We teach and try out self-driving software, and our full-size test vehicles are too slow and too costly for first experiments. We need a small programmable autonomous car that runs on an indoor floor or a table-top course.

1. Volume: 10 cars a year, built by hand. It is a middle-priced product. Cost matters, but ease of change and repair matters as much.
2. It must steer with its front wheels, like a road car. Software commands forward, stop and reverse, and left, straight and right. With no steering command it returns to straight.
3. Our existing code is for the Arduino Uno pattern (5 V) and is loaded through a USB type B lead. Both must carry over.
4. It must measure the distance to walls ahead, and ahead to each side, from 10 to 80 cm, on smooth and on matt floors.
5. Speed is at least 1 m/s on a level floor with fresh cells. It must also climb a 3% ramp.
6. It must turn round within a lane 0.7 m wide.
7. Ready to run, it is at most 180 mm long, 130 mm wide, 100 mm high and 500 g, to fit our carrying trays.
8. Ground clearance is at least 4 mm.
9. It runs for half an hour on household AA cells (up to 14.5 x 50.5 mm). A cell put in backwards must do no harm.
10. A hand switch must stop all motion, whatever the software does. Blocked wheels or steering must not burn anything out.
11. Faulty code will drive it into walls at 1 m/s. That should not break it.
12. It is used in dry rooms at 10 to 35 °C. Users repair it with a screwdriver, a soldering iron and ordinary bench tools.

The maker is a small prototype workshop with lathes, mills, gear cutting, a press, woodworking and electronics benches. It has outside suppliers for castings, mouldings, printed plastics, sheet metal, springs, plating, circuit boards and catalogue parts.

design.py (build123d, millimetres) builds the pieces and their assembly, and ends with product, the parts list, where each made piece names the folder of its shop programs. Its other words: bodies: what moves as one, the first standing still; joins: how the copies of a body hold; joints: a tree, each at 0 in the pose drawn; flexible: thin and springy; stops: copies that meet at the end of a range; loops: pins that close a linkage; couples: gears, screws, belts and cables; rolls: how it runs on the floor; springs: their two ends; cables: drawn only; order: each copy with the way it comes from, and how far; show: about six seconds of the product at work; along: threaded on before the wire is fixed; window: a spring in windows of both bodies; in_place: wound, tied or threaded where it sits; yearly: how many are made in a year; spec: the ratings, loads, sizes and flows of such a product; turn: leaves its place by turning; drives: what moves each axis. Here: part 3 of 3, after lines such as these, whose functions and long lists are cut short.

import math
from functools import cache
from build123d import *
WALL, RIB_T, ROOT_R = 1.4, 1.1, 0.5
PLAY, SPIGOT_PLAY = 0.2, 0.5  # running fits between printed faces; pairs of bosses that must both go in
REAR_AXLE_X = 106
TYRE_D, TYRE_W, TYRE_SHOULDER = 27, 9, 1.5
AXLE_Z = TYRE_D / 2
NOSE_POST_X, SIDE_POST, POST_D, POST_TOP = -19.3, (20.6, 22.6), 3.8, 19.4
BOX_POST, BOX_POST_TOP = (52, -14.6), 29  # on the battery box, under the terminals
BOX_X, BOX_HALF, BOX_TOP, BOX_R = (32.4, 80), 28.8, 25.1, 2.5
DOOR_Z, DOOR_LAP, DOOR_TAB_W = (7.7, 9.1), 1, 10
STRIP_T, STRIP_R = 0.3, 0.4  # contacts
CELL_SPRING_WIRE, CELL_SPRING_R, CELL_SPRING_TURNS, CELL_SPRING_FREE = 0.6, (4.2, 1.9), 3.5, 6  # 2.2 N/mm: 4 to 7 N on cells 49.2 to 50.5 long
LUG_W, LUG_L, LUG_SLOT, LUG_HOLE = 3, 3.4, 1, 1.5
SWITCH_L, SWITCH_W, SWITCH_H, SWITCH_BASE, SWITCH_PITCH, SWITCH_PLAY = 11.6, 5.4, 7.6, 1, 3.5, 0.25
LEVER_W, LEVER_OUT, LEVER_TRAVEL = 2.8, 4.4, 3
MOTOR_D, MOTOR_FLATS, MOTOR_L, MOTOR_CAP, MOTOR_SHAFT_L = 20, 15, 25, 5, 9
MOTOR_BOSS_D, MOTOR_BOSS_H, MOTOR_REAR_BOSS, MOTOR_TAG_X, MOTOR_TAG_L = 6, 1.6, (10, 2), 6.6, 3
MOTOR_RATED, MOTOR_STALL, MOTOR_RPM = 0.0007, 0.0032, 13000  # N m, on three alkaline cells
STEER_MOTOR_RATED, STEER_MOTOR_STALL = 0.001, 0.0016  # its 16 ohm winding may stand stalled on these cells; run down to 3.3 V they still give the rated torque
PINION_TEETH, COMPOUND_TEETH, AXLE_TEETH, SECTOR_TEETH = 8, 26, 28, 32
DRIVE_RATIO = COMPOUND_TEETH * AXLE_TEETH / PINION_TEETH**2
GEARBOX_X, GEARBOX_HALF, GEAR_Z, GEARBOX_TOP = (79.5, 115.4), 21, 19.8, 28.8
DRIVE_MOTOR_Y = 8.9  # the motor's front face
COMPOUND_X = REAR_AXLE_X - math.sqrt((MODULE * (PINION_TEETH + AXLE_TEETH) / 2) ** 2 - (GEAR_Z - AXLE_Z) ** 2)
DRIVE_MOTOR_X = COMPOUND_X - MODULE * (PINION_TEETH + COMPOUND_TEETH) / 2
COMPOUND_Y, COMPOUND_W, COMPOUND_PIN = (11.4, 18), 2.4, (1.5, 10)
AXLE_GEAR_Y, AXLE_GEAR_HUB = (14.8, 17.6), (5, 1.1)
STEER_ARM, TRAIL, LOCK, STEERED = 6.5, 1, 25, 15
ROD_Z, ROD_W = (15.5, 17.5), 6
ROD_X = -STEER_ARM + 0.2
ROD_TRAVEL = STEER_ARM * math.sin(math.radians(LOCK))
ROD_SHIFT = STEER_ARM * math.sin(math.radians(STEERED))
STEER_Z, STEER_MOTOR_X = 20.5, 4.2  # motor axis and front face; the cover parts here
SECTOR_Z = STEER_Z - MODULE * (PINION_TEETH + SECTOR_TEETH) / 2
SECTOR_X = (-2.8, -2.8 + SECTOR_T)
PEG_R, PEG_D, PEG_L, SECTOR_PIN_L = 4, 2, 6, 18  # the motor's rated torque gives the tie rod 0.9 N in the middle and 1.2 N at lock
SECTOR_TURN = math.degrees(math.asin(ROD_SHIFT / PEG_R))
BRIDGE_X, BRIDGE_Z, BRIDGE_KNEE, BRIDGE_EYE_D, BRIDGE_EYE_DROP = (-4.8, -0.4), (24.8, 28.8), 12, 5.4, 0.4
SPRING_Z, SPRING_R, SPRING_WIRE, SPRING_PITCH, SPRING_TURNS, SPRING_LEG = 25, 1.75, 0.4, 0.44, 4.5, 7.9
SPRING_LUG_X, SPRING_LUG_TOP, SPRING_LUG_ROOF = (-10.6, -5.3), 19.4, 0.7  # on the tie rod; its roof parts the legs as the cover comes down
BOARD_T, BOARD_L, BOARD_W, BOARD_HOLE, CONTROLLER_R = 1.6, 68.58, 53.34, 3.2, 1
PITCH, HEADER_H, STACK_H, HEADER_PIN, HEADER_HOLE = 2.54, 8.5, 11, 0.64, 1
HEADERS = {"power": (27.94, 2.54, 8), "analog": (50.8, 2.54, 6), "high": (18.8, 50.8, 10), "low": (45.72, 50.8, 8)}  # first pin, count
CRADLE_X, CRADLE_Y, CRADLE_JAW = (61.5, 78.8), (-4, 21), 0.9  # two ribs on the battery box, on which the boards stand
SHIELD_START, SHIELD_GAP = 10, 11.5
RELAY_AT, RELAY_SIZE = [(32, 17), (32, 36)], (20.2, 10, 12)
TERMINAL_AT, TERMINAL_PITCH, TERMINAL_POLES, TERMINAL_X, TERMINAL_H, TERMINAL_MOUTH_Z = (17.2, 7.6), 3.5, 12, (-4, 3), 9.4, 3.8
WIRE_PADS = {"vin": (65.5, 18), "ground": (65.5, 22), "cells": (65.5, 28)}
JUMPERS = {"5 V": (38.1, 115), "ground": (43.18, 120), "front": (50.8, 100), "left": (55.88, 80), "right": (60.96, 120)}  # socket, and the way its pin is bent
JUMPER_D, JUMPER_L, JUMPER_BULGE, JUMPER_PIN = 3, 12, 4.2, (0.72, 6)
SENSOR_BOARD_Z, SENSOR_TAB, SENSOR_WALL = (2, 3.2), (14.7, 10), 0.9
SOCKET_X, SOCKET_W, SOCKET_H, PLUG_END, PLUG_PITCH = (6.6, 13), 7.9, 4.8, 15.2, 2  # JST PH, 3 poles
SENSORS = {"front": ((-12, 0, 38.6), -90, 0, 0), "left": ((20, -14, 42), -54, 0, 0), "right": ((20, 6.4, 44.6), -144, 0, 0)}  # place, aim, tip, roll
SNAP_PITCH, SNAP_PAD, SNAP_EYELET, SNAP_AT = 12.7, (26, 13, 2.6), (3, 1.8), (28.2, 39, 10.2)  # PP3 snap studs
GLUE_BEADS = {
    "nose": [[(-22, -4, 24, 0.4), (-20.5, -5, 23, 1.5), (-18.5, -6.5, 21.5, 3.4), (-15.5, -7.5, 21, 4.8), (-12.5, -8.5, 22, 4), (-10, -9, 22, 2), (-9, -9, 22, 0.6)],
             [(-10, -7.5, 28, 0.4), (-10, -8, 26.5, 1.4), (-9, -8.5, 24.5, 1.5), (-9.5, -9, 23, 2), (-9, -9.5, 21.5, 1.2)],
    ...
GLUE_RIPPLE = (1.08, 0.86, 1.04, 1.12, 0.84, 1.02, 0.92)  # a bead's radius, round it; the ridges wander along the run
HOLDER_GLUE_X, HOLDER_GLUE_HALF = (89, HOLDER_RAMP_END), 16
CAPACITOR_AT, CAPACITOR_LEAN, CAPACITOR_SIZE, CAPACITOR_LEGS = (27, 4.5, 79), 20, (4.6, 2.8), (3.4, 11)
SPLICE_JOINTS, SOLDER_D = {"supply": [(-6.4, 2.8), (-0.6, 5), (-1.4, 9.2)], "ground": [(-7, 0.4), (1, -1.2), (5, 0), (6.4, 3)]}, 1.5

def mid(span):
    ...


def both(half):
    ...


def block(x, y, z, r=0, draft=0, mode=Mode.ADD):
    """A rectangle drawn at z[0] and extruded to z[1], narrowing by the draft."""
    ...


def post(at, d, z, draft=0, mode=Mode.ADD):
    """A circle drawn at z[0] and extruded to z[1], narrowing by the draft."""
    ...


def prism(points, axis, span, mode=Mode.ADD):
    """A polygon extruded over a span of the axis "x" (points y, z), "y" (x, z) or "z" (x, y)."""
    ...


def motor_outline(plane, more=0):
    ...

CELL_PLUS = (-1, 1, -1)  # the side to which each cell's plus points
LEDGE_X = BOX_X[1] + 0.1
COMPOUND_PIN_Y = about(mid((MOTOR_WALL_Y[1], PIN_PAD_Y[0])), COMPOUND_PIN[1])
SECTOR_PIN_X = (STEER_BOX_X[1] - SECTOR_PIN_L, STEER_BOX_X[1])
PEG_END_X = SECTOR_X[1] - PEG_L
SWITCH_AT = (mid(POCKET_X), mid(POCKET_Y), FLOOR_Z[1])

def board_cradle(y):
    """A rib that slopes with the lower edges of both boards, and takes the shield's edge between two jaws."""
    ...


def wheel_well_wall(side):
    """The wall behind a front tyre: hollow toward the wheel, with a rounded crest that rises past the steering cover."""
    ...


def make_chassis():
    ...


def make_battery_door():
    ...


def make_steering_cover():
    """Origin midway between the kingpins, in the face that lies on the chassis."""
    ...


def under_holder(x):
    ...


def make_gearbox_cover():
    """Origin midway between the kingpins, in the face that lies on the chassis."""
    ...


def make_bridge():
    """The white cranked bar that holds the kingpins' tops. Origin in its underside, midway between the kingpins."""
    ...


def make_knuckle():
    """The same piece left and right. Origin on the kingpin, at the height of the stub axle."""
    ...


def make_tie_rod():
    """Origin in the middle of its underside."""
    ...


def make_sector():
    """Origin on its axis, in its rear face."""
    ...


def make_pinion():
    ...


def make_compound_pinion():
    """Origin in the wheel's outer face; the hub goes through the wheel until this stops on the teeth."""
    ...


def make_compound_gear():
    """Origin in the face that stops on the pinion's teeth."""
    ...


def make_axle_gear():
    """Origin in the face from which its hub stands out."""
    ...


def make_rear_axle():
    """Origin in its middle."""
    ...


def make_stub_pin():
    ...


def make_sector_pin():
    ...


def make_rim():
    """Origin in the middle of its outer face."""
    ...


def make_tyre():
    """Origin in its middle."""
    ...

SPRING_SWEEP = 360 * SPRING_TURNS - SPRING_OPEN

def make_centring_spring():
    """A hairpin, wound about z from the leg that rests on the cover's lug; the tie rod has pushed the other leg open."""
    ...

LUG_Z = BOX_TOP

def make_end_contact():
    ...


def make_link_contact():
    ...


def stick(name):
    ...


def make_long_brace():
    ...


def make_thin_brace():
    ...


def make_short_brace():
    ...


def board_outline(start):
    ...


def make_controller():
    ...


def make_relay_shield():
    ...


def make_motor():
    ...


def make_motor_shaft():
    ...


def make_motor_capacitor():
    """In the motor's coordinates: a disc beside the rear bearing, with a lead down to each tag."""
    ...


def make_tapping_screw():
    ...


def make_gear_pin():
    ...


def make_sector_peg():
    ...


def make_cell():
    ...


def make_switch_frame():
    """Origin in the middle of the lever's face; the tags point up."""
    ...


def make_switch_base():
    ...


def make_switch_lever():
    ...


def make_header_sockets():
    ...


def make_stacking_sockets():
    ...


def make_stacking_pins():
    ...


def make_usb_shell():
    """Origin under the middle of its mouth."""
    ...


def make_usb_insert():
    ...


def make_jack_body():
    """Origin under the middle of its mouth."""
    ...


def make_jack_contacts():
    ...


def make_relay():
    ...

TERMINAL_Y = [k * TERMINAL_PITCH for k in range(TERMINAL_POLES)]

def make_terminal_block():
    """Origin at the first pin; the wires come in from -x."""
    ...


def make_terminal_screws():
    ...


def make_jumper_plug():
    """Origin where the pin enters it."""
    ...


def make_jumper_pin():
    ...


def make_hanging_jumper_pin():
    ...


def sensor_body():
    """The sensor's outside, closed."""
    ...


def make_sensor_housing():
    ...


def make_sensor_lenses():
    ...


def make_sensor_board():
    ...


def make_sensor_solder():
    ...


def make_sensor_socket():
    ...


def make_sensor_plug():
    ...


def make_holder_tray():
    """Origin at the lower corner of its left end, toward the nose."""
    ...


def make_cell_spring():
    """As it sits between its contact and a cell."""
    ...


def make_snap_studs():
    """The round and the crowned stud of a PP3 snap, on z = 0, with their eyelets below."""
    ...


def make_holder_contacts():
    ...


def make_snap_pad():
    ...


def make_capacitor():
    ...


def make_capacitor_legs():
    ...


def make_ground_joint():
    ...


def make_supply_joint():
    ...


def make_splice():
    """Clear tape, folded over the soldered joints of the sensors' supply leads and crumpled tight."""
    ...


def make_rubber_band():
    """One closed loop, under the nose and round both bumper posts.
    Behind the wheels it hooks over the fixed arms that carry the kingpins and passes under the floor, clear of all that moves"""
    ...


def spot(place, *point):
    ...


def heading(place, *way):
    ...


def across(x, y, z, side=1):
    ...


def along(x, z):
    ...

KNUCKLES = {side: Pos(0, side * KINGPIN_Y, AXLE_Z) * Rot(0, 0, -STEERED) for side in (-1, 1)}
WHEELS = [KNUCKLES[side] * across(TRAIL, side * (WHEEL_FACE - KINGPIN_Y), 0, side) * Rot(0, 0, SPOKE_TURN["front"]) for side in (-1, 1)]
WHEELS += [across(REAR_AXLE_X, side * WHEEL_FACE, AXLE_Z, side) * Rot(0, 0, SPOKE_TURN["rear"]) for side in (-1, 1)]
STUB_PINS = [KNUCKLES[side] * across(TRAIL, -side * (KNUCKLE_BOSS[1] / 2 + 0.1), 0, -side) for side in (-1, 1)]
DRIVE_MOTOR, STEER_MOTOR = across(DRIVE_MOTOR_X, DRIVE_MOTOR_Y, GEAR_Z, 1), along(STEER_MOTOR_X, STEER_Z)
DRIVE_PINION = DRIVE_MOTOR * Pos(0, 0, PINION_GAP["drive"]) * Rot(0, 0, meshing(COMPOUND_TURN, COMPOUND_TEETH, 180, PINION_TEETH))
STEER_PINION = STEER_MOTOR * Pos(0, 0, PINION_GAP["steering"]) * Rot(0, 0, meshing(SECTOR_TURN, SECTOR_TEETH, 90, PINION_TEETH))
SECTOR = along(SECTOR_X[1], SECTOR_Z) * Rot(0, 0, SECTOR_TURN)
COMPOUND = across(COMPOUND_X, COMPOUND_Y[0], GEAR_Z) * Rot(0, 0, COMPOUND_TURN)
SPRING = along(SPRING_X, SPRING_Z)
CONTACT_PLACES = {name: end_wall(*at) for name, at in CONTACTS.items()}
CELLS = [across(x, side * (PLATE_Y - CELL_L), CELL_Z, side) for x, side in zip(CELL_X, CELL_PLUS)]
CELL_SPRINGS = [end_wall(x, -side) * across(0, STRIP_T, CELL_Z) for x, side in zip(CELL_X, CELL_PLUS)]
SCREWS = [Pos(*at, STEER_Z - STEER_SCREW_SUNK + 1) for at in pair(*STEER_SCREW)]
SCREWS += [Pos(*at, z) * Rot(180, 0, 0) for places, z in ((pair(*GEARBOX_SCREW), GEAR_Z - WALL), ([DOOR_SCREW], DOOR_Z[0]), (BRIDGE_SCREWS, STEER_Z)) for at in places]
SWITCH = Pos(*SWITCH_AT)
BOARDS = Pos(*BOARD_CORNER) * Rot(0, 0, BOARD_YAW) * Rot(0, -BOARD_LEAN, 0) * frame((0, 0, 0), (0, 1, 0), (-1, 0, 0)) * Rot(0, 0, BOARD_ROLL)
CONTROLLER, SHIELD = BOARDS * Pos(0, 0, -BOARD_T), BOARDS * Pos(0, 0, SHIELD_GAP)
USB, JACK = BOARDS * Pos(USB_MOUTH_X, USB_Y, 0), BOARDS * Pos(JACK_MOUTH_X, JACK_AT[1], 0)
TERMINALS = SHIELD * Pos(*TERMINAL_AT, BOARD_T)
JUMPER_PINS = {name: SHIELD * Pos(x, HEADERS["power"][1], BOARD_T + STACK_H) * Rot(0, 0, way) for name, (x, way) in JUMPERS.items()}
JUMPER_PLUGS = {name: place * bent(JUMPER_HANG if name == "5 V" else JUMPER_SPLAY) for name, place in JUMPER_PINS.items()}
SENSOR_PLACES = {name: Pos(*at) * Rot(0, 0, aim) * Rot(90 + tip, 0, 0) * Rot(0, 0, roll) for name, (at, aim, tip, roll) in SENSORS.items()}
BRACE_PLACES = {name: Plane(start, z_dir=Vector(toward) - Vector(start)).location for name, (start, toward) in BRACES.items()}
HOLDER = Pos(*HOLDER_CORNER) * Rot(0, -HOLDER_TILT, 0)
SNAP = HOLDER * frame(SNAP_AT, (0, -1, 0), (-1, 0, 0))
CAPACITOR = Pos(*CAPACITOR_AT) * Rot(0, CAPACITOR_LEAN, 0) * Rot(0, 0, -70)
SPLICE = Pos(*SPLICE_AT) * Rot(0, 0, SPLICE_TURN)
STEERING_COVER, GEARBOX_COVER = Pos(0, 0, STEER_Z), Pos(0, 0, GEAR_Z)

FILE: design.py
def bead(run):
    """One run of the glue gun: uneven sections, lofted along its way."""
    way, count = [Vector(row[:3]) for row in run], len(GLUE_RIPPLE)
    side = (way[-1] - way[0]).cross(Vector(1, 1, 1))
    with BuildPart() as lump:
        for k, (*_, r) in enumerate(run):
            ahead = way[min(k + 2, len(way) - 1)] - way[max(k - 2, 0)]
            with BuildSketch(Plane(way[k], side.cross(ahead), ahead)):
                with BuildLine():
                    Spline(*[Vector(r * GLUE_RIPPLE[(n + 2 * k) % count], 0).rotate(Axis.Z, 360 * n / count) for n in range(count)], periodic=True)
                make_face()
        loft()
    return lump.part


def glue(name, *wetted, lumps=1):
    """Beads of hot-melt glue, run together round what they hold."""
    with BuildPart() as blob:
        for run in GLUE_BEADS[name]:
            add(bead(run))
        for part in wetted:
            add(part, mode=Mode.SUBTRACT)
    return Part(blob.solids().sort_by(SortBy.VOLUME)[-lumps:])


def sensor_at(name):
    return SENSOR_PLACES[name] * sensor_body()


def braces(*names):
    return [BRACE_PLACES[name] * stick(name) for name in names]


def motor_air():
    """The glue keeps off the steering motor's can, which gets warm."""
    with BuildPart() as air:
        extrude(motor_outline(Plane.YZ.offset(STEER_MOTOR_X), 0.8), MOTOR_L)
    return STEERING_COVER * air.part


def make_nose_glue():
    spring_room = Pos(SPRING_LUG_X[0] - 2 * PLAY, 0, STEER_Z) * Box(10, 13, 20, align=(Align.MIN, Align.CENTER, Align.CENTER))
    return glue("nose", make_chassis(), STEERING_COVER * make_steering_cover(), sensor_at("front"), spring_room, make_rubber_band())


def make_left_foot_glue():
    return glue("left foot", wheel_well_wall(-1), STEERING_COVER * make_steering_cover(), motor_air(), sensor_at("left"))


def make_right_foot_glue():
    return glue("right foot", wheel_well_wall(1), STEERING_COVER * make_steering_cover(), motor_air(), sensor_at("right"))


def make_front_top_glue():
    return glue("front top", sensor_at("front"), *braces("long", "thin"))


def make_left_top_glue():
    return glue("left top", sensor_at("left"), *braces("long", "short"))


def make_right_top_glue():
    return glue("right top", sensor_at("right"), *braces("thin", "short"))


def make_board_glue():
    """Two dabs on the battery box, and a run along the lower edge of each board. It keeps off the headers and the gearbox cover."""
    with BuildPart() as stack:
        for z in ((-BOARD_T, 0), (SHIELD_GAP, SHIELD_GAP + BOARD_T)):
            prism(board_outline(SHIELD_START), "z", z)
        block((0, BOARD_L), (0, HEADERS["low"][1] + PITCH / 2 + PLAY / 2), (0, SHIELD_GAP + BOARD_T + STACK_H))
    with BuildPart() as seat:
        block(BOX_X, both(BOX_HALF), (0, BOX_TOP))
        block((BOX_X[1], GEARBOX_X[1]), both(BOX_HALF + WALL), (0, GEARBOX_TOP + PLAY))
        post(BOX_POST, POST_D, (BOX_TOP, BOX_POST_TOP))
        for y in CRADLE_Y:
            add(board_cradle(y))
    return glue("boards", seat.part, BOARDS * stack.part, CONTACT_PLACES["left link"] * make_link_contact(), lumps=4)


def make_holder_glue():
    front, back = HOLDER_GLUE_X
    with BuildPart() as bed:
        prism([(front, GEARBOX_TOP), (back, GEARBOX_TOP), (back, under_holder(back)), (front, under_holder(front))], "y", both(HOLDER_GLUE_HALF))
        block(HOLDER_GLUE_X, both(HOLDER_GLUE_HALF), (GEARBOX_TOP, 2 * GEARBOX_TOP), 3, mode=Mode.INTERSECT)
    return bed.part


if __name__ == "__main__":
    rim, tyre, knuckle, stub_pin, pinion, screw, cell = make_rim(), make_tyre(), make_knuckle(), make_stub_pin(), make_pinion(), make_tapping_screw(), make_cell()
    motor, motor_shaft, motor_capacitor = make_motor(), make_motor_shaft(), make_motor_capacitor()
    end_contact, link_contact, relay, jumper_plug = make_end_contact(), make_link_contact(), make_relay(), make_jumper_plug()
    housing, lenses, sensor_board, solder = make_sensor_housing(), make_sensor_lenses(), make_sensor_board(), make_sensor_solder()
    socket, plug, splayed_pin, cell_spring = make_sensor_socket(), make_sensor_plug(), make_jumper_pin(), make_cell_spring()
    assembly = Compound(children=[
        Location() * make_chassis(),  # Chassis-1
        Pos(0, 0, DOOR_Z[0]) * make_battery_door(),  # Battery door-1
        STEERING_COVER * make_steering_cover(),  # Steering cover-1
        GEARBOX_COVER * make_gearbox_cover(),  # Gearbox cover-1
        Pos(0, 0, BRIDGE_Z[0]) * make_bridge(),  # Kingpin bridge-1
        *[place * knuckle for place in KNUCKLES.values()],  # Knuckle
        *[place * stub_pin for place in STUB_PINS],  # Stub pin
        Pos(ROD_X, ROD_SHIFT, ROD_Z[0]) * make_tie_rod(),  # Tie rod-1
        SECTOR * make_sector(),  # Sector-1
        SECTOR * Pos(0, PEG_R, 0) * make_sector_peg(),  # Sector peg-1
        along(SECTOR_PIN_X[1], SECTOR_Z) * make_sector_pin(),  # Sector pin-1
        SPRING * make_centring_spring(),  # Centring spring-1
        *[place * rim for place in WHEELS],  # Rim
        *[place * Pos(0, 0, -TYRE_W / 2) * tyre for place in WHEELS],  # Tyre
        across(REAR_AXLE_X, 0, AXLE_Z) * make_rear_axle(),  # Rear axle-1
        across(REAR_AXLE_X, AXLE_GEAR_Y[1], AXLE_Z, -1) * make_axle_gear(),  # Axle gear-1
        COMPOUND * Pos(0, 0, COMPOUND_W) * Rot(180, 0, 0) * make_compound_gear(),  # Compound gear-1
        COMPOUND * make_compound_pinion(),  # Compound pinion-1
        across(COMPOUND_X, COMPOUND_PIN_Y[0], GEAR_Z) * make_gear_pin(),  # Gear pin-1
        DRIVE_MOTOR * motor,  # Motor-1
        DRIVE_MOTOR * motor_shaft,  # Motor shaft-1
        STEER_MOTOR * motor,  # Steering motor-1
        STEER_MOTOR * motor_shaft,  # Steering motor shaft-1
        *[place * motor_capacitor for place in (DRIVE_MOTOR * Rot(0, 0, 180), STEER_MOTOR)],  # Motor capacitor
        *[place * pinion for place in (DRIVE_PINION, STEER_PINION)],  # Pinion
        *[place * screw for place in SCREWS],  # Screw
        *[CONTACT_PLACES[name] * end_contact for name in ("plus", "minus")],  # End contact
        *[CONTACT_PLACES[name] * link_contact for name in ("left link", "right link")],  # Link contact
        *[place * cell_spring for place in CELL_SPRINGS],  # Cell spring
        *[place * cell for place in CELLS],  # Cell
        SWITCH * make_switch_frame(),  # Switch frame-1
        SWITCH * make_switch_base(),  # Switch base-1
        SWITCH * make_switch_lever(),  # Switch lever-1
        CONTROLLER * make_controller(),  # Controller board-1
        CONTROLLER * make_header_sockets(),  # Header sockets-1
        USB * make_usb_shell(),  # USB shell-1
        USB * make_usb_insert(),  # USB insert-1
        JACK * make_jack_body(),  # Jack body-1
        JACK * make_jack_contacts(),  # Jack contacts-1
        SHIELD * make_relay_shield(),  # Relay shield-1
        SHIELD * make_stacking_sockets(),  # Stacking sockets-1
        SHIELD * make_stacking_pins(),  # Stacking pins-1
        *[SHIELD * Pos(*at, BOARD_T) * relay for at in RELAY_AT],  # Relay
        TERMINALS * make_terminal_block(),  # Terminal block-1
        TERMINALS * make_terminal_screws(),  # Terminal clamps-1
        *[place * jumper_plug for place in JUMPER_PLUGS.values()],  # Jumper plug
        *[place * splayed_pin for name, place in JUMPER_PINS.items() if name != "5 V"],  # Jumper pin
        JUMPER_PINS["5 V"] * make_hanging_jumper_pin(),  # Hanging jumper pin-1
        *[place * housing for place in SENSOR_PLACES.values()],  # Sensor housing
        *[place * lenses for place in SENSOR_PLACES.values()],  # Sensor lenses
        *[place * sensor_board for place in SENSOR_PLACES.values()],  # Sensor board
        *[place * solder for place in SENSOR_PLACES.values()],  # Sensor pins
        *[place * socket for place in SENSOR_PLACES.values()],  # Sensor socket
        *[place * plug for place in SENSOR_PLACES.values()],  # Sensor plug
        BRACE_PLACES["long"] * make_long_brace(),  # Long brace-1
        BRACE_PLACES["thin"] * make_thin_brace(),  # Thin brace-1
        BRACE_PLACES["short"] * make_short_brace(),  # Short brace-1
        HOLDER * make_holder_tray(),  # Holder tray-1
        HOLDER * make_holder_contacts(),  # Holder contacts-1
        SNAP * make_snap_pad(),  # Snap pad-1
        SNAP * make_snap_studs(),  # Snap studs-1
        CAPACITOR * make_capacitor(),  # Capacitor-1
        CAPACITOR * make_capacitor_legs(),  # Capacitor legs-1
        SPLICE * make_ground_joint(),  # Ground joint-1
        SPLICE * make_supply_joint(),  # Supply joint-1
        SPLICE * make_splice(),  # Splice tape-1
        Location() * make_rubber_band(),  # Rubber band-1
        Location() * make_nose_glue(),  # Nose glue-1
        Location() * make_left_foot_glue(),  # Left foot glue-1
        Location() * make_right_foot_glue(),  # Right foot glue-1
        Location() * make_front_top_glue(),  # Front top glue-1
        Location() * make_left_top_glue(),  # Left top glue-1
        Location() * make_right_top_glue(),  # Right top glue-1
        Location() * make_board_glue(),  # Board glue-1
        Location() * make_holder_glue(),  # Holder glue-1
    ])


# Ends of the wires: a point, and the way in which the wire leaves it
BLACK, WHITE, RED, ORANGE, BLUE = "black rubber", "white plastic", "#d8323c plastic", "#f07040 plastic", "#2050b0 plastic"
WIRE_D = 1.2


def end(place, point, way):
    return spot(place, *point), heading(place, *way)


def sensor_pin(name, k):
    return end(SENSOR_PLACES[name], (PLUG_END - 1.4, k * PLUG_PITCH, SENSOR_BOARD_Z[1] + SOCKET_H / 2), (1, 0, 0))


def terminal(number, up=0):
    return end(TERMINALS, (-1, TERMINAL_Y[number - 1], TERMINAL_MOUTH_Z - up), (-1, 0, 0))


def jumper(name):
    return end(JUMPER_PLUGS[name], (0, 0, JUMPER_L), (0, 0, 1))


def pad(name):
    return end(SHIELD, (*WIRE_PADS[name], BOARD_T), (0, 0, 1))


def motor_tag(place, side):
    return spot(place, side * MOTOR_TAG_X, 0, -MOTOR_L - MOTOR_TAG_L + 0.8), (0, 0, 1)


def switch_tag(k):
    return end(SWITCH, (0, k * SWITCH_PITCH, SWITCH_H + 4), (0, 0, 1))


def lug(name):
    return spot(CONTACT_PLACES[name], 0, STRIP_T + STRIP_R + LUG_L / 2, LUG_Z + STRIP_T + WIRE_D / 2), None


def snap_lead(up):
    return end(SNAP, (-SNAP_PAD[0] / 2 - 6, up, -SNAP_PAD[2] / 2), (-1, 0, 0))


def splice(name, k):
    x, z = SPLICE_JOINTS[name][k]
    return spot(SPLICE, x, 0, z), None


def leg(side, down):
    return spot(CAPACITOR, side * 0.4 * CAPACITOR_LEGS[0], 0, -down * CAPACITOR_LEGS[1]), None


def wire(colour, start, way, finish):
    first = ["frame", *filter(None, start)]
    last = ["frame", finish[0], *([[-v for v in finish[1]]] if finish[1] else [])]
    return {"d": WIRE_D, "finish": colour, "through": [first, *[["frame", point] for point in way], last]}


def made(folder, material, finish, **more):
    return {"folder": folder, "material": material, "finish": finish, **more}


def bought(name, material, finish, grams):
    return {"bought": name, "material": material, "finish": finish, "grams": grams}


def copies(name, count):
    return [f"{name}-{k + 1}" for k in range(count)]


def put(names, way, travel):
    return {"put": [names] if isinstance(names, str) else names, "from": list(way), "travel": travel}


def poured(name):
    return {"put": [name], "in_place": "poured"}


UP, DOWN = (0, 0, 1), (0, 0, -1)
BOARD_FRONT = heading(BOARDS, 0, 0, 1)
SECTOR_LOCK = math.degrees(math.asin(ROD_TRAVEL / PEG_R))
MOTOR = "small brushed DC motor 130, 3 to 4.5 V, 13000 rpm"
STEERING_MOTOR = "small brushed DC motor 130, 9 V, 11500 rpm, 16 ohm winding"
MOTORS = [("Motor-1", "Motor shaft-1"), ("Steering motor-1", "Steering motor shaft-1")]
CELL_SPRING = f"conical battery spring for AA cells, nickel-plated, wire {CELL_SPRING_WIRE}, free length {CELL_SPRING_FREE}"
SPRUNG_CONTACTS = ["Link contact-2", "Link contact-1", "End contact-2"]  # at each cell's minus
SENSOR = "infrared distance sensor GP2Y0A21, 10 to 80 cm, 5 V 30 mA"
SLIDE_SWITCH = "slide switch SPDT, 11.6 x 5.4, 3 mm travel, 6 V 3 A"
HOLDER_UNIT, SNAP_UNIT = "battery holder 6 x AA, long, with snap studs, 9 V", "battery snap PP3 with leads"
USB_UNIT, JACK_UNIT = "USB type B socket, for boards", "power inlet PJ-102A, right-angled, 2.1 mm pin, 24 V 2.5 A"
STACKING, TERMINAL_UNIT = "stacking header set for Uno shields, 2.54 mm pitch, 3 A", "terminal block, 12 poles, pcb 3.5 mm, 125 V 6 A"
CAPACITOR_UNIT, JUMPER_UNIT = "ceramic capacitor 10 uF 25 V, leaded", "jumper wire end, round pin in a moulded grip"
JUMPER_PIN_COPIES = ["Hanging jumper pin-1", *copies("Jumper pin", len(JUMPERS) - 1)]
SENSOR_PARTS = ["Sensor housing", "Sensor lenses", "Sensor board", "Sensor pins", "Sensor socket"]
CLEAR_GLUE = {"Nose glue": 0.65, "Left foot glue": 0.4, "Right foot glue": 0.3, "Board glue": 2.9, "Holder glue": 1.5}  # grams
WHITE_GLUE = {"Front top glue": 0.3, "Left top glue": 0.5, "Right top glue": 0.35}
SENSOR_FEET = ["Nose glue-1", "Left foot glue-1", "Right foot glue-1"]
SENSOR_TOPS = ["Front top glue-1", "Left top glue-1", "Right top glue-1"]


def front_corner(k, side):
    out = heading(KNUCKLES[side], 0, side, 0)
    return {"group": f"front wheel {k}", "steps": [
        {"put": [f"Knuckle-{k}"]}, put(f"Stub pin-{k}", [-v for v in out], 20), put(f"Rim-{k}", out, 15), put(f"Tyre-{k}", out, 15)]}


def motor_group(k, name, place):
    return {"group": name, "steps": [
        {"put": list(MOTORS[k - 1])}, put(f"Pinion-{k}", heading(place, 0, 0, 1), 12), put(f"Motor capacitor-{k}", UP, 12)]}


def sensor_group(k, name):
    return {"group": f"{name} sensor", "steps": [
        {"put": [f"{part}-{k}" for part in SENSOR_PARTS]}, put(f"Sensor plug-{k}", heading(SENSOR_PLACES[name], 1, 0, 0), 10)]}


product = {
    "name": "Programmable self-driving model car",
    "yearly": 10,
    "pieces": {
        "Chassis": made("chassis", "PA12", "black plastic"),
        "Battery door": made("battery_door", "PA12", "black plastic"),
        "Steering cover": made("steering_cover", "PA12", "black plastic"),
        "Gearbox cover": made("gearbox_cover", "PA12", "black plastic"),
        "Kingpin bridge": made("kingpin_bridge", "PA12", "white plastic"),
        "Knuckle": made("knuckle", "PA12", "white plastic"),
        "Tie rod": made("tie_rod", "PA12", "white plastic"),
        "Sector": made("sector", "brass C360", "brass"),
        "Pinion": made("pinion", "stainless steel 303", "stainless steel"),
        "Compound pinion": made("compound_pinion", "phosphor bronze", "bronze"),
        "Compound gear": made("compound_gear", "brass C360", "brass"),
        "Axle gear": made("axle_gear", "brass C360", "brass"),
        "Rim": made("rim", "PA12", "#dcdde0 paint"),
        "Tyre": made("tyre", "rubber NR", "black rubber"),
        "Rear axle": made("rear_axle", "alloy steel 42CrMo4", "blackened steel"),
        "Stub pin": made("stub_pin", "stainless steel 303", "stainless steel"),
        "Sector pin": made("sector_pin", "stainless steel 303", "stainless steel"),
        "Centring spring": made("centring_spring", "stainless spring steel 301", "stainless steel", flexible=True),
        "End contact": made("end_contact", "brass C260", "nickel", set=True),
        "Link contact": made("link_contact", "brass C260", "nickel", set=True),
        "Long brace": made("long_brace", "beech", "maple"),
        "Thin brace": made("thin_brace", "bamboo", "maple"),
        "Short brace": made("short_brace", "beech", "maple"),
        "Controller board": made("controller_board", "FR4", "#0b5578 plastic"),
        "Relay shield": made("relay_shield", "FR4", "#3f9a48 plastic"),
        "Screw": {"bought": "TAPPING 2.2x6.5"},
        "Gear pin": {"bought": "ISO2338 1.5x10"},
        "Sector peg": {"bought": "ISO2338 2x6"},
        "Cell": {"bought": "CELL AA", "grams": 23},
        "Cell spring": {**bought(CELL_SPRING, "spring steel", "nickel", 0.15), "flexible": True},
        "Motor": bought(MOTOR, "steel", "zinc steel", 16.7),
        "Motor shaft": bought(MOTOR, "steel", "steel", 0.3),
        "Steering motor": bought(STEERING_MOTOR, "steel", "zinc steel", 16.7),
        "Steering motor shaft": bought(STEERING_MOTOR, "steel", "steel", 0.3),
        "Motor capacitor": bought("ceramic capacitor 100 nF 50 V, leaded", "ceramic", "#c87830 plastic", 0.1),
        "Switch frame": bought(SLIDE_SWITCH, "steel", "nickel", 0.9),
        "Switch base": bought(SLIDE_SWITCH, "phenolic laminate", "#8a4a2a plastic", 0.1),
        "Switch lever": bought(SLIDE_SWITCH, "acetal (POM)", "black plastic", 0.1),
        "Header sockets": bought("header socket set for the Uno, 2.54 mm pitch, 8.5 mm high", "PBT", "black plastic", 2.6),
        "USB shell": bought(USB_UNIT, "brass", "nickel", 2.4),
        "USB insert": bought(USB_UNIT, "PBT", "white plastic", 1.3),
        "Jack body": bought(JACK_UNIT, "PBT", "black plastic", 1.2),
        "Jack contacts": bought(JACK_UNIT, "brass", "nickel", 0.25),
        "Stacking sockets": bought(STACKING, "PBT", "black plastic", 3),
        "Stacking pins": bought(STACKING, "brass", "brass", 1.2),
        "Relay": bought("signal relay HK19F, DPDT, 5 V 40 mA coil, 2 A contacts", "PBT", "#2a2c30 plastic", 4.6),
        "Terminal block": bought(TERMINAL_UNIT, "PA6", "#9fd49a plastic", 2.6),
        "Terminal clamps": bought(TERMINAL_UNIT, "brass", "nickel", 1),
        "Jumper plug": bought(JUMPER_UNIT, "PVC", "black plastic", 0.12),
        "Jumper pin": bought(JUMPER_UNIT, "brass", "nickel", 0.06),
        "Hanging jumper pin": bought(JUMPER_UNIT, "brass", "nickel", 0.06),
        "Sensor housing": bought(SENSOR, "ABS", "#26262a plastic", 2.3),
        "Sensor lenses": bought(SENSOR, "acrylic", "#08080c paint", 0.1),
        "Sensor board": bought(SENSOR, "FR4", "#1d6b48 plastic", 0.9),
        "Sensor pins": bought(SENSOR, "tin", "nickel", 0.1),
        "Sensor socket": bought(SENSOR, "PA6", "white plastic", 0.2),
        "Sensor plug": bought("JST PH plug, 3 poles, keyed", "PA6", "white plastic", 0.2),
        "Holder tray": bought(HOLDER_UNIT, "ABS", "black plastic", 14.4),
        "Holder contacts": bought(HOLDER_UNIT, "steel", "nickel", 2.5),
        "Snap pad": bought(SNAP_UNIT, "PVC", "black plastic", 1),
        "Snap studs": bought(SNAP_UNIT, "brass", "nickel", 1),
        "Capacitor": bought(CAPACITOR_UNIT, "ceramic", "#1478e0 paint", 0.2),
        "Capacitor legs": bought(CAPACITOR_UNIT, "copper", "nickel", 0.05),
        "Ground joint": bought("solder on the twisted orange leads", "tin", "nickel", 0.14),
        "Supply joint": bought("solder on the twisted black leads", "tin", "nickel", 0.09),
        "Splice tape": bought("clear insulating tape", "PVC", "clear", 0.5),
        "Rubber band": bought("rubber band, size 14, 50 x 1.6 x 1.1", "rubber NR", "#e2b872 rubber", 0.3),
        **{name: bought(f"clear hot-melt resin, {name.lower()}", "EVA", "clear", grams) for name, grams in CLEAR_GLUE.items()},
        **{name: bought(f"white hot-melt resin, {name.lower()}", "EVA", "#f6f0e0 plastic", grams) for name, grams in WHITE_GLUE.items()},
    },
    "bodies": {
        "frame": ["Chassis-1"],
        "rear axle": ["Rear axle-1", "Axle gear-1", "Rim-3", "Rim-4", "Tyre-3", "Tyre-4"],
        "compound gear": ["Compound gear-1", "Compound pinion-1"],
        "drive rotor": ["Motor shaft-1", "Pinion-1"],
        "steering rotor": ["Steering motor shaft-1", "Pinion-2"],
        "sector": ["Sector-1", "Sector peg-1"],
        "tie rod": ["Tie rod-1"],
        "left knuckle": ["Knuckle-1"],
        "right knuckle": ["Knuckle-2"],
        "left wheel": ["Stub pin-1", "Rim-1", "Tyre-1"],
        "right wheel": ["Stub pin-2", "Rim-2", "Tyre-2"],
        "switch lever": ["Switch lever-1"],
    },
    "joins": [
        *[[f"Tyre-{k}", f"Rim-{k}", "press"] for k in (1, 2, 3, 4)],  # stretched on, between two lips and over five keys
        *[[f"Stub pin-{k}", f"Rim-{k}", "press"] for k in (1, 2)],
        *[["Rear axle-1", name, "press"] for name in ("Axle gear-1", "Rim-3", "Rim-4")],
        *[[spindle, f"Pinion-{k}", "press"] for k, (_, spindle) in enumerate(MOTORS, 1)],
        *[[f"Motor capacitor-{k}", can, "solder"] for k, (can, _) in enumerate(MOTORS, 1)],
        ["Compound pinion-1", "Compound gear-1", "press"],
        ["Sector peg-1", "Sector-1", "press"],
        ["Sector pin-1", "Chassis-1", "press"],
        ["Switch frame-1", "Chassis-1", "glue"],
        *[[spring, plate, "solder"] for spring, plate in zip(copies("Cell spring", 3), SPRUNG_CONTACTS)],
        *[[name, "Controller board-1", "solder"] for name in ("Header sockets-1", "USB shell-1", "Jack body-1")],
        *[[name, "Relay shield-1", "solder"] for name in ("Stacking sockets-1", "Relay-1", "Relay-2", "Terminal block-1")],
        ["Jack contacts-1", "Controller board-1", "solder"],
        # The next three are plugs, held by their sockets' springs and pulled out by hand
        ["Stacking pins-1", "Header sockets-1", "press"],
        *[[name, "Stacking sockets-1", "press"] for name in JUMPER_PIN_COPIES],
        *[[f"Sensor plug-{k}", f"Sensor socket-{k}", "press"] for k in (1, 2, 3)],
        *[[name, "Splice tape-1", "glue"] for name in ("Ground joint-1", "Supply joint-1")],  # the tape's own adhesive
        ["Nose glue-1", "Chassis-1", "glue"],  # hot melt, which is peeled off to lift the steering cover
        *[[name, "Steering cover-1", "glue"] for name in SENSOR_FEET],
        *[[name, housing, "glue"] for names in (SENSOR_FEET, SENSOR_TOPS) for name, housing in zip(names, copies("Sensor housing", 3))],
        *[[brace, SENSOR_TOPS[k], "glue"] for brace, ends in (("Long brace-1", (0, 1)), ("Thin brace-1", (0, 2)), ("Short brace-1", (1, 2))) for k in ends],
        *[["Board glue-1", name, "glue"] for name in ("Chassis-1", "Controller board-1", "Relay shield-1")],
        *[["Holder glue-1", name, "glue"] for name in ("Gearbox cover-1", "Holder tray-1")],
    ],
    "joints": [
        {"name": "drive", "type": "hinge", "on": "frame", "moves": "rear axle", "at": [REAR_AXLE_X, 0, AXLE_Z], "axis": [0, -1, 0]},
        {"name": "compound", "type": "hinge", "on": "frame", "moves": "compound gear", "at": [COMPOUND_X, mid(COMPOUND_Y), GEAR_Z], "axis": [0, -1, 0]},
        {"name": "drive motor", "type": "hinge", "on": "frame", "moves": "drive rotor", "at": [DRIVE_MOTOR_X, DRIVE_MOTOR_Y, GEAR_Z], "axis": [0, -1, 0]},
        {"name": "steering", "type": "hinge", "on": "frame", "moves": "sector", "at": [mid(SECTOR_X), 0, SECTOR_Z], "axis": [-1, 0, 0],
         "range": [-SECTOR_LOCK - SECTOR_TURN, SECTOR_LOCK - SECTOR_TURN]},
        {"name": "steering motor", "type": "hinge", "on": "frame", "moves": "steering rotor", "at": [STEER_MOTOR_X, 0, STEER_Z], "axis": [-1, 0, 0]},
        {"name": "tie rod", "type": "slide", "on": "frame", "moves": "tie rod", "at": [ROD_X, ROD_SHIFT, mid(ROD_Z)], "axis": [0, 1, 0],
         "range": [-ROD_TRAVEL - ROD_SHIFT, ROD_TRAVEL - ROD_SHIFT]},
        *[{"name": f"{name} kingpin", "type": "hinge", "on": "frame", "moves": f"{name} knuckle", "at": spot(KNUCKLES[side], 0, 0, 0), "axis": [0, 0, -1],
           "range": [-LOCK - STEERED, LOCK - STEERED]} for name, side in (("left", -1), ("right", 1))],
        *[{"name": f"{name} wheel", "type": "hinge", "on": f"{name} knuckle", "moves": f"{name} wheel", "at": spot(KNUCKLES[side], TRAIL, 0, 0),
           "axis": heading(KNUCKLES[side], 0, -1, 0)} for name, side in (("left", -1), ("right", 1))],
        {"name": "power switch", "type": "slide", "on": "frame", "moves": "switch lever", "at": SWITCH_AT, "axis": [0, 1, 0], "range": [0, LEVER_TRAVEL]},
    ],
    "stops": [{"joint": "tie rod", "at": side * ROD_TRAVEL - ROD_SHIFT, "between": ["Tie rod-1", "Chassis-1"]} for side in (-1, 1)],
    "loops": [
        {"type": "slot", "between": ["tie rod", "sector"], "at": [mid((PEG_END_X, SECTOR_X[0])), ROD_SHIFT, SECTOR_Z + PEG_R * math.cos(math.radians(SECTOR_TURN))],
         "axis": [1, 0, 0], "along": [0, 0, 1]},
        *[{"type": "slot", "between": ["tie rod", f"{name} knuckle"], "at": spot(KNUCKLES[side], -STEER_ARM, 0, mid(ROD_Z) - AXLE_Z), "axis": [0, 0, 1], "along": [1, 0, 0]}
          for name, side in (("left", -1), ("right", 1))],
    ],
    "couples": [
        {"follows": "compound", "drive": "drive", "ratio": -AXLE_TEETH / PINION_TEETH, "between": ["Compound pinion-1", "Axle gear-1"]},
        {"follows": "drive motor", "drive": "compound", "ratio": -COMPOUND_TEETH / PINION_TEETH, "between": ["Pinion-1", "Compound gear-1"]},
        {"follows": "steering motor", "drive": "steering", "ratio": -SECTOR_TEETH / PINION_TEETH, "between": ["Pinion-2", "Sector-1"]},
    ],
    "drives": [  # each mesh passes 90% of the motor's torque
        {"joint": "drive", "by": list(MOTORS[0]), "rated": MOTOR_RATED * DRIVE_RATIO * 0.81, "peak": MOTOR_STALL * DRIVE_RATIO * 0.81, "speed": 6 * MOTOR_RPM / DRIVE_RATIO},
        {"joint": "steering", "by": list(MOTORS[1]), "rated": STEER_MOTOR_RATED * SECTOR_TEETH / PINION_TEETH * 0.9,
         "peak": STEER_MOTOR_STALL * SECTOR_TEETH / PINION_TEETH * 0.9, "speed": 400},
    ],
    "rolls": {"along": [-1, 0, 0], "wheels": [["drive", "Tyre-3", "Tyre-4"], ["left wheel", "Tyre-1"], ["right wheel", "Tyre-2"]], "driven_by": "drive"},

    "springs": [{"copy": "Centring spring-1", "from": ["frame", spot(SPRING, SPRING_R, -SPRING_LEG, 0)],
                 "to": ["tie rod", spot(SPRING * Rot(0, 0, SPRING_SWEEP), SPRING_R, SPRING_LEG, SPRING_PITCH * SPRING_SWEEP / 360)], "window": True}],
    # Motor rail: 3 x AA in the chassis, 4.5 V, 2.2 A at most. Plus lug, thin red wire, slide switch (the stop: it cuts both drives), long red wire to
    #   terminal 12, red link to terminal 6, and on the shield a resettable fuse for each motor; back from the shield's "cells" pad by the
    #   black wire to the minus lug.
    # Drive motor: black wires on terminals 2 and 5; relay K1 (pin D7) reverses it and Q1 (pin D6) switches it. It takes 0.3 A on a level floor and
    #   0.5 A at rated torque. Its fuse holds 0.4 A and trips at 0.8 A; starts and reversals are brief, but a long climb, at 0.42 A, may trip it. Blocked, the motor takes 1.9 A on
    #   fresh cells, which trips it within seconds; spent ones give 1.1 A, which trips it too.
    # Steering motor: blue and orange wires on terminals 8 and 11; relay K2 (pin D4) reverses it and Q2 (pin D5) switches it. It stays fully on at
    #   lock: 0.28 A, and 1 W once warm, which keeps it 35 K over the air. Its 0.5 A fuse guards only the leads.
    #   It is off while K2 turns over, so the spring centres first.
    # Logic rail: 6 x AA in the tail holder, 9 V, 0.25 A, by the snap's red and black leads to the shield, through a 0.5 A resettable fuse and a
    #   diode to VIN; the controller's regulator gives 5 V. The snap is this rail's only switch.
    # Sensors: 30 mA each, 5 V on the black leads and ground on the orange ones (the plug's middle pole), by the taped splice and the blue capacitor;
    #   white leads to A0 (front), A2 (left) and A4 (right).
    "cables": [
        wire(BLACK, sensor_pin("front", 1), [(-18.5, -20, 42.5), (-16, -19.5, 50.5), (-12.5, -13.5, 56), (-5, -14.5, 61.5), (3, -20, 65.5),
            (14, -23, 66), (23.5, -22.5, 63.5)], splice("supply", 0)),
        wire(ORANGE, sensor_pin("front", 0), [(-17.5, -20.5, 41.5), (-15, -20, 49), (-11, -14, 54), (-2.5, -15.5, 59), (4, -21.5, 64.5),
            (12.5, -27, 65.5), (21, -27, 61.5)], splice("ground", 0)),
        wire(WHITE, sensor_pin("front", -1), [(-16.5, -20.5, 39), (-14, -19.5, 46.5), (-10.5, -14.5, 52), (-3.5, -16.5, 58), (3.5, -22.5, 62),
            (13, -27, 62), (23, -27.5, 58.5), (29.5, -29.5, 63.5), (37.5, -20.5, 74.5), (41, -12, 83.5), (39, 1, 84), (30.5, 2, 77), (26.5, 4, 69),
            (20.5, 9.5, 68), (20.5, 17.5, 67)], jumper("front")),
        wire(BLACK, sensor_pin("right", 1), [(-4, -3.5, 48), (-7.5, -7, 52.5), (-5.5, -13.5, 58.5), (-1.5, -18, 62), (2, -25, 63.5),
            (12.5, -27.5, 63.5), (22.5, -24, 62)], splice("supply", 0)),
        wire(ORANGE, sensor_pin("right", 0), [(-4.5, -2.5, 45), (-9.5, -7.5, 48.5), (-9.5, -12, 55.5), (-4.5, -18, 61.5), (2, -24.5, 65.5),
            (13, -26, 63.5), (23, -23, 60)], splice("ground", 0)),
        wire(WHITE, sensor_pin("right", -1), [(-4, -6, 47.5), (-2.5, -8, 56), (3.5, -2, 66), (9, -6.5, 70.5), (12.5, -20.5, 69.5), (20, -27.5, 64),
            (26, -34, 56.5), (28, -34, 50), (29.5, -24.5, 44.5), (30, -14.5, 47.5), (32, -13, 60.5), (41, -19, 71), (48, -11, 81.5), (47.5, 2, 84.5),
            (40.5, 10.5, 82.5), (29, 13.5, 73.5), (23.5, 17.5, 70.5), (16, 19.5, 75), (16.5, 30.5, 77.5), (18, 32.5, 71)], jumper("right")),
        wire(BLACK, sensor_pin("left", 1), [(27, -31.5, 44.5), (32, -29, 46.5), (34, -24, 53)], splice("supply", 1)),
        wire(ORANGE, sensor_pin("left", 0), [(25, -33.5, 44), (25.5, -34.5, 48), (26, -30.5, 53)], splice("ground", 1)),
        wire(WHITE, sensor_pin("left", -1), [(28, -32.5, 41), (35, -29, 47.5), (38, -22, 58), (43.5, -17, 71), (46, -9.5, 80.5), (39, -2, 84),
            (33, 8, 82.5), (25, 11, 72.5), (24.5, 11.5, 72), (18, 18.5, 69.5), (20, 24, 67)], jumper("left")),
        wire(BLACK, splice("supply", 2), [(35.5, -17, 77), (42.5, -13, 85.5), (47, -6, 84), (40, 1, 81), (31.5, 6.5, 82.5), (26.5, 8, 80)], leg(-1, 0.45)),
        wire(ORANGE, splice("ground", 3), [(39, -24.5, 70.5), (42, -17, 80), (35.5, -8, 77.5), (27.5, -3, 75)], leg(1, 0.5)),
        wire(BLACK, leg(-1, 1), [(14.5, 9.5, 71), (14, 17.5, 73), (15.5, 25, 76), (21.5, 30, 69.5), (27, 21, 63.5), (32.5, 15.5, 58.5),
            (29.5, 6.5, 56), (28.5, 4.5, 59)], jumper("5 V")),
        wire(ORANGE, leg(1, 1), [(19, 4.5, 69.5), (17, 10.5, 67.5), (21.5, 13, 66)], jumper("ground")),
        wire(RED, lug("plus"), [(40.5, -32, 27), (36.5, -39, 25.5), (30, -38.5, 26), (27.5, -30, 29), (27, -22, 27.5)], switch_tag(0)),
        wire(RED, switch_tag(1), [(29, -16, 28.5), (37.5, -16.5, 30), (45.5, -19, 33), (52, -27, 29.5), (55.5, -36.5, 29.5), (62, -44.5, 33),
            (65, -49.5, 40), (59.5, -45.5, 47.5), (54.5, -37, 48.5), (53, -31.5, 42.5), (56.5, -25, 34.5), (57, -18.5, 31.5)], terminal(12)),
        wire(RED, terminal(12, 0.7), [(60.5, -19.5, 36), (58.5, -23, 44.5), (56, -20, 51.5)], terminal(6)),
        wire(BLACK, terminal(2), [(51, -25, 64.5), (54, -27, 61.5), (60, -20, 50), (65, -16, 47.5), (70.5, -15, 35), (76.5, -16, 27.5),
            (81.5, -17.5, 25.5)], motor_tag(DRIVE_MOTOR, -1)),
        wire(BLACK, terminal(5), [(54, -24.5, 55), (55, -29, 47.5), (54.5, -25.5, 35.5), (60.5, -22.5, 29), (65.5, -22.5, 29.5), (72.5, -19.5, 27.5),
            (80.5, -18.5, 26.5), (87, -19, 26), (94, -18.5, 25.5)], motor_tag(DRIVE_MOTOR, 1)),
        wire(BLACK, terminal(3), [(55.5, -20, 57.5), (44.5, -30, 51.5), (41.5, -26.5, 59)], terminal(4)),
        wire(ORANGE, terminal(9), [(61.5, -23, 46), (60.5, -28.5, 43), (57.5, -27, 37)], terminal(10)),
        wire(BLUE, terminal(8), [(50.5, -23, 46), (42, -23.5, 46.5), (36.5, -16, 43), (33.5, -6.5, 42), (34.5, 2.5, 38), (32, 8, 27.5)],
            motor_tag(STEER_MOTOR, -1)),
        wire(ORANGE, terminal(11), [(57.5, -28.5, 40), (58, -39, 37.5), (56.5, -49, 35), (48.5, -49.5, 35), (44, -38, 34), (36.5, -29.5, 33.5),
            (32.5, -22.5, 32), (31.5, -10.5, 29.5), (31.5, -8, 25.5)], motor_tag(STEER_MOTOR, 1)),
        wire(BLACK, lug("minus"), [(70.5, 33, 26.5), (65.5, 42.5, 32), (55.5, 45, 44.5), (52, 40, 48.5)], pad("cells")),
        wire(BLACK, snap_lead(-0.5), [(112, 8, 45), (100, 32, 51), (77.5, 45.5, 55.5), (55.5, 49.5, 56), (50, 40.5, 56)], pad("ground")),
        wire(RED, snap_lead(0.5), [(112, 8, 48), (100.5, 32.5, 54), (77.5, 45.5, 58), (54.5, 49.5, 59.5), (49, 39.5, 60.5)], pad("vin")),
    ],
    "order": [
        {"put": ["Chassis-1"]},
        put("End contact-1", DOWN, 30),
        *[step for k, (plate, side) in enumerate(zip(SPRUNG_CONTACTS, CELL_PLUS), 1) for step in (
            {"group": f"contact {k}", "steps": [{"put": [plate]}, put(f"Cell spring-{k}", (0, side, 0), 10)]}, put(f"@contact {k}", DOWN, 30))],
        put(["Switch frame-1", "Switch base-1", "Switch lever-1"], UP, 20),
        {"group": "compound", "steps": [{"put": ["Compound pinion-1"]}, put("Compound gear-1", (0, -1, 0), 12), put("Gear pin-1", (0, -1, 0), 12)]},
        motor_group(1, "drive motor", DRIVE_MOTOR),
        {"group": "gear train", "steps": [  # laid in together, in mesh
            {"put": ["Rear axle-1"]}, put("Axle gear-1", (0, -1, 0), 60), put("@compound", (-0.7, 0, 0.7), 10), put("@drive motor", (-1, 0, 0), 15)]},
        put("@gear train", UP, 25),
        put("Gearbox cover-1", UP, 25),
        put(["Screw-3", "Screw-4"], DOWN, 20),
        *[put(name, (0, side, 0), 15) for k, side in ((3, -1), (4, 1)) for name in (f"Rim-{k}", f"Tyre-{k}")],
        {"group": "sector", "steps": [{"put": ["Sector-1"]}, put("Sector peg-1", (-1, 0, 0), 10)]},
        put("@sector", UP, 20),
        put("Sector pin-1", (-1, 0, 0), 35),
        {"put": ["Rubber band-1"], "in_place": "wound"},
        # The steering's pivots and slides are greased as they go in
        front_corner(1, -1),
        put("@front wheel 1", UP, 20),
        front_corner(2, 1),
        put("@front wheel 2", UP, 20),
        put("Tie rod-1", UP, 20),
        motor_group(2, "steering motor", STEER_MOTOR),
        put("@steering motor", UP, 25),
        {"group": "cover and bridge", "steps": [
            {"put": ["Centring spring-1"]},
            put("Steering cover-1", (1, 0, 0), 12),  # its post goes through the coil, which springs over the nose
            put("Kingpin bridge-1", UP, 15), put(["Screw-6", "Screw-7"], DOWN, 15)]},
        put("@cover and bridge", UP, 20),
        put(["Screw-1", "Screw-2"], UP, 15),
        {"group": "shield", "steps": [
            {"put": ["Relay shield-1"]}, put(["Stacking sockets-1", "Stacking pins-1"], BOARD_FRONT, 15), put(copies("Relay", 2), BOARD_FRONT, 15),
            put(["Terminal block-1", "Terminal clamps-1"], BOARD_FRONT, 15)]},
        {"group": "boards", "steps": [
            {"put": ["Controller board-1"]}, put("Header sockets-1", BOARD_FRONT, 15), put(["USB shell-1", "USB insert-1"], BOARD_FRONT, 15),
            put(["Jack body-1", "Jack contacts-1"], BOARD_FRONT, 15), put("@shield", BOARD_FRONT, 20)]},
        # The terminals are wired and tightened now, with the boards in the hand: in the cradle, the battery box and the left sensor stand before their screws
        put("@boards", heading(BOARDS, 0, -1, 0), 30),
        poured("Board glue-1"),
        *[put([f"Jumper plug-{k}", pin], BOARD_FRONT, 10) for k, pin in enumerate(JUMPER_PIN_COPIES, 1)],
        poured("Holder glue-1"),
        put(["Holder tray-1", "Holder contacts-1"], UP, 30),
        *[step for k, name in enumerate(SENSORS) for step in (sensor_group(k + 1, name), put(f"@{name} sensor", heading(SENSOR_PLACES[name], 0, 1, 0), 40), poured(SENSOR_FEET[k]))],
        put(["Long brace-1", "Thin brace-1"], UP, 20),
        put("Short brace-1", UP, 20),
        *[poured(name) for name in SENSOR_TOPS],
        put(["Capacitor-1", "Capacitor legs-1"], UP, 20),
        put(["Ground joint-1", "Supply joint-1"], (0, -1, 0), 15),
        {"put": ["Splice tape-1"], "in_place": "wound"},
        put(["Snap pad-1", "Snap studs-1"], UP, 25),
        *[put(name, DOWN, 25) for name in copies("Cell", 3)],
        {"put": ["Battery door-1"], "turn": {"at": [LEDGE_X, 0, DOOR_Z[1]], "axis": [0, -1, 0], "angle": 20}, "from": [-0.94, 0, -0.34], "travel": 20},
        put("Screw-5", DOWN, 15),
    ],
    "show": [
        {"move": {"power switch": LEVER_TRAVEL}, "seconds": 0.3},
        {"move": {"steering": -SECTOR_TURN}, "seconds": 0.5},
        {"move": {"drive": 720}, "seconds": 1.5},
        {"move": {"steering": -SECTOR_LOCK - SECTOR_TURN, "drive": 1080}, "seconds": 1},
        {"move": {"steering": SECTOR_LOCK - SECTOR_TURN, "drive": 1440}, "seconds": 1.2},
        {"move": {"steering": 0, "drive": 0}, "seconds": 1.6},
        {"move": {"power switch": 0}, "seconds": 0.3},
    ],
    "spec": {"grams": 280, "volts": 4.5},  # mass estimated: about 210 g, and three cells in the chassis; the tail holder is empty
}
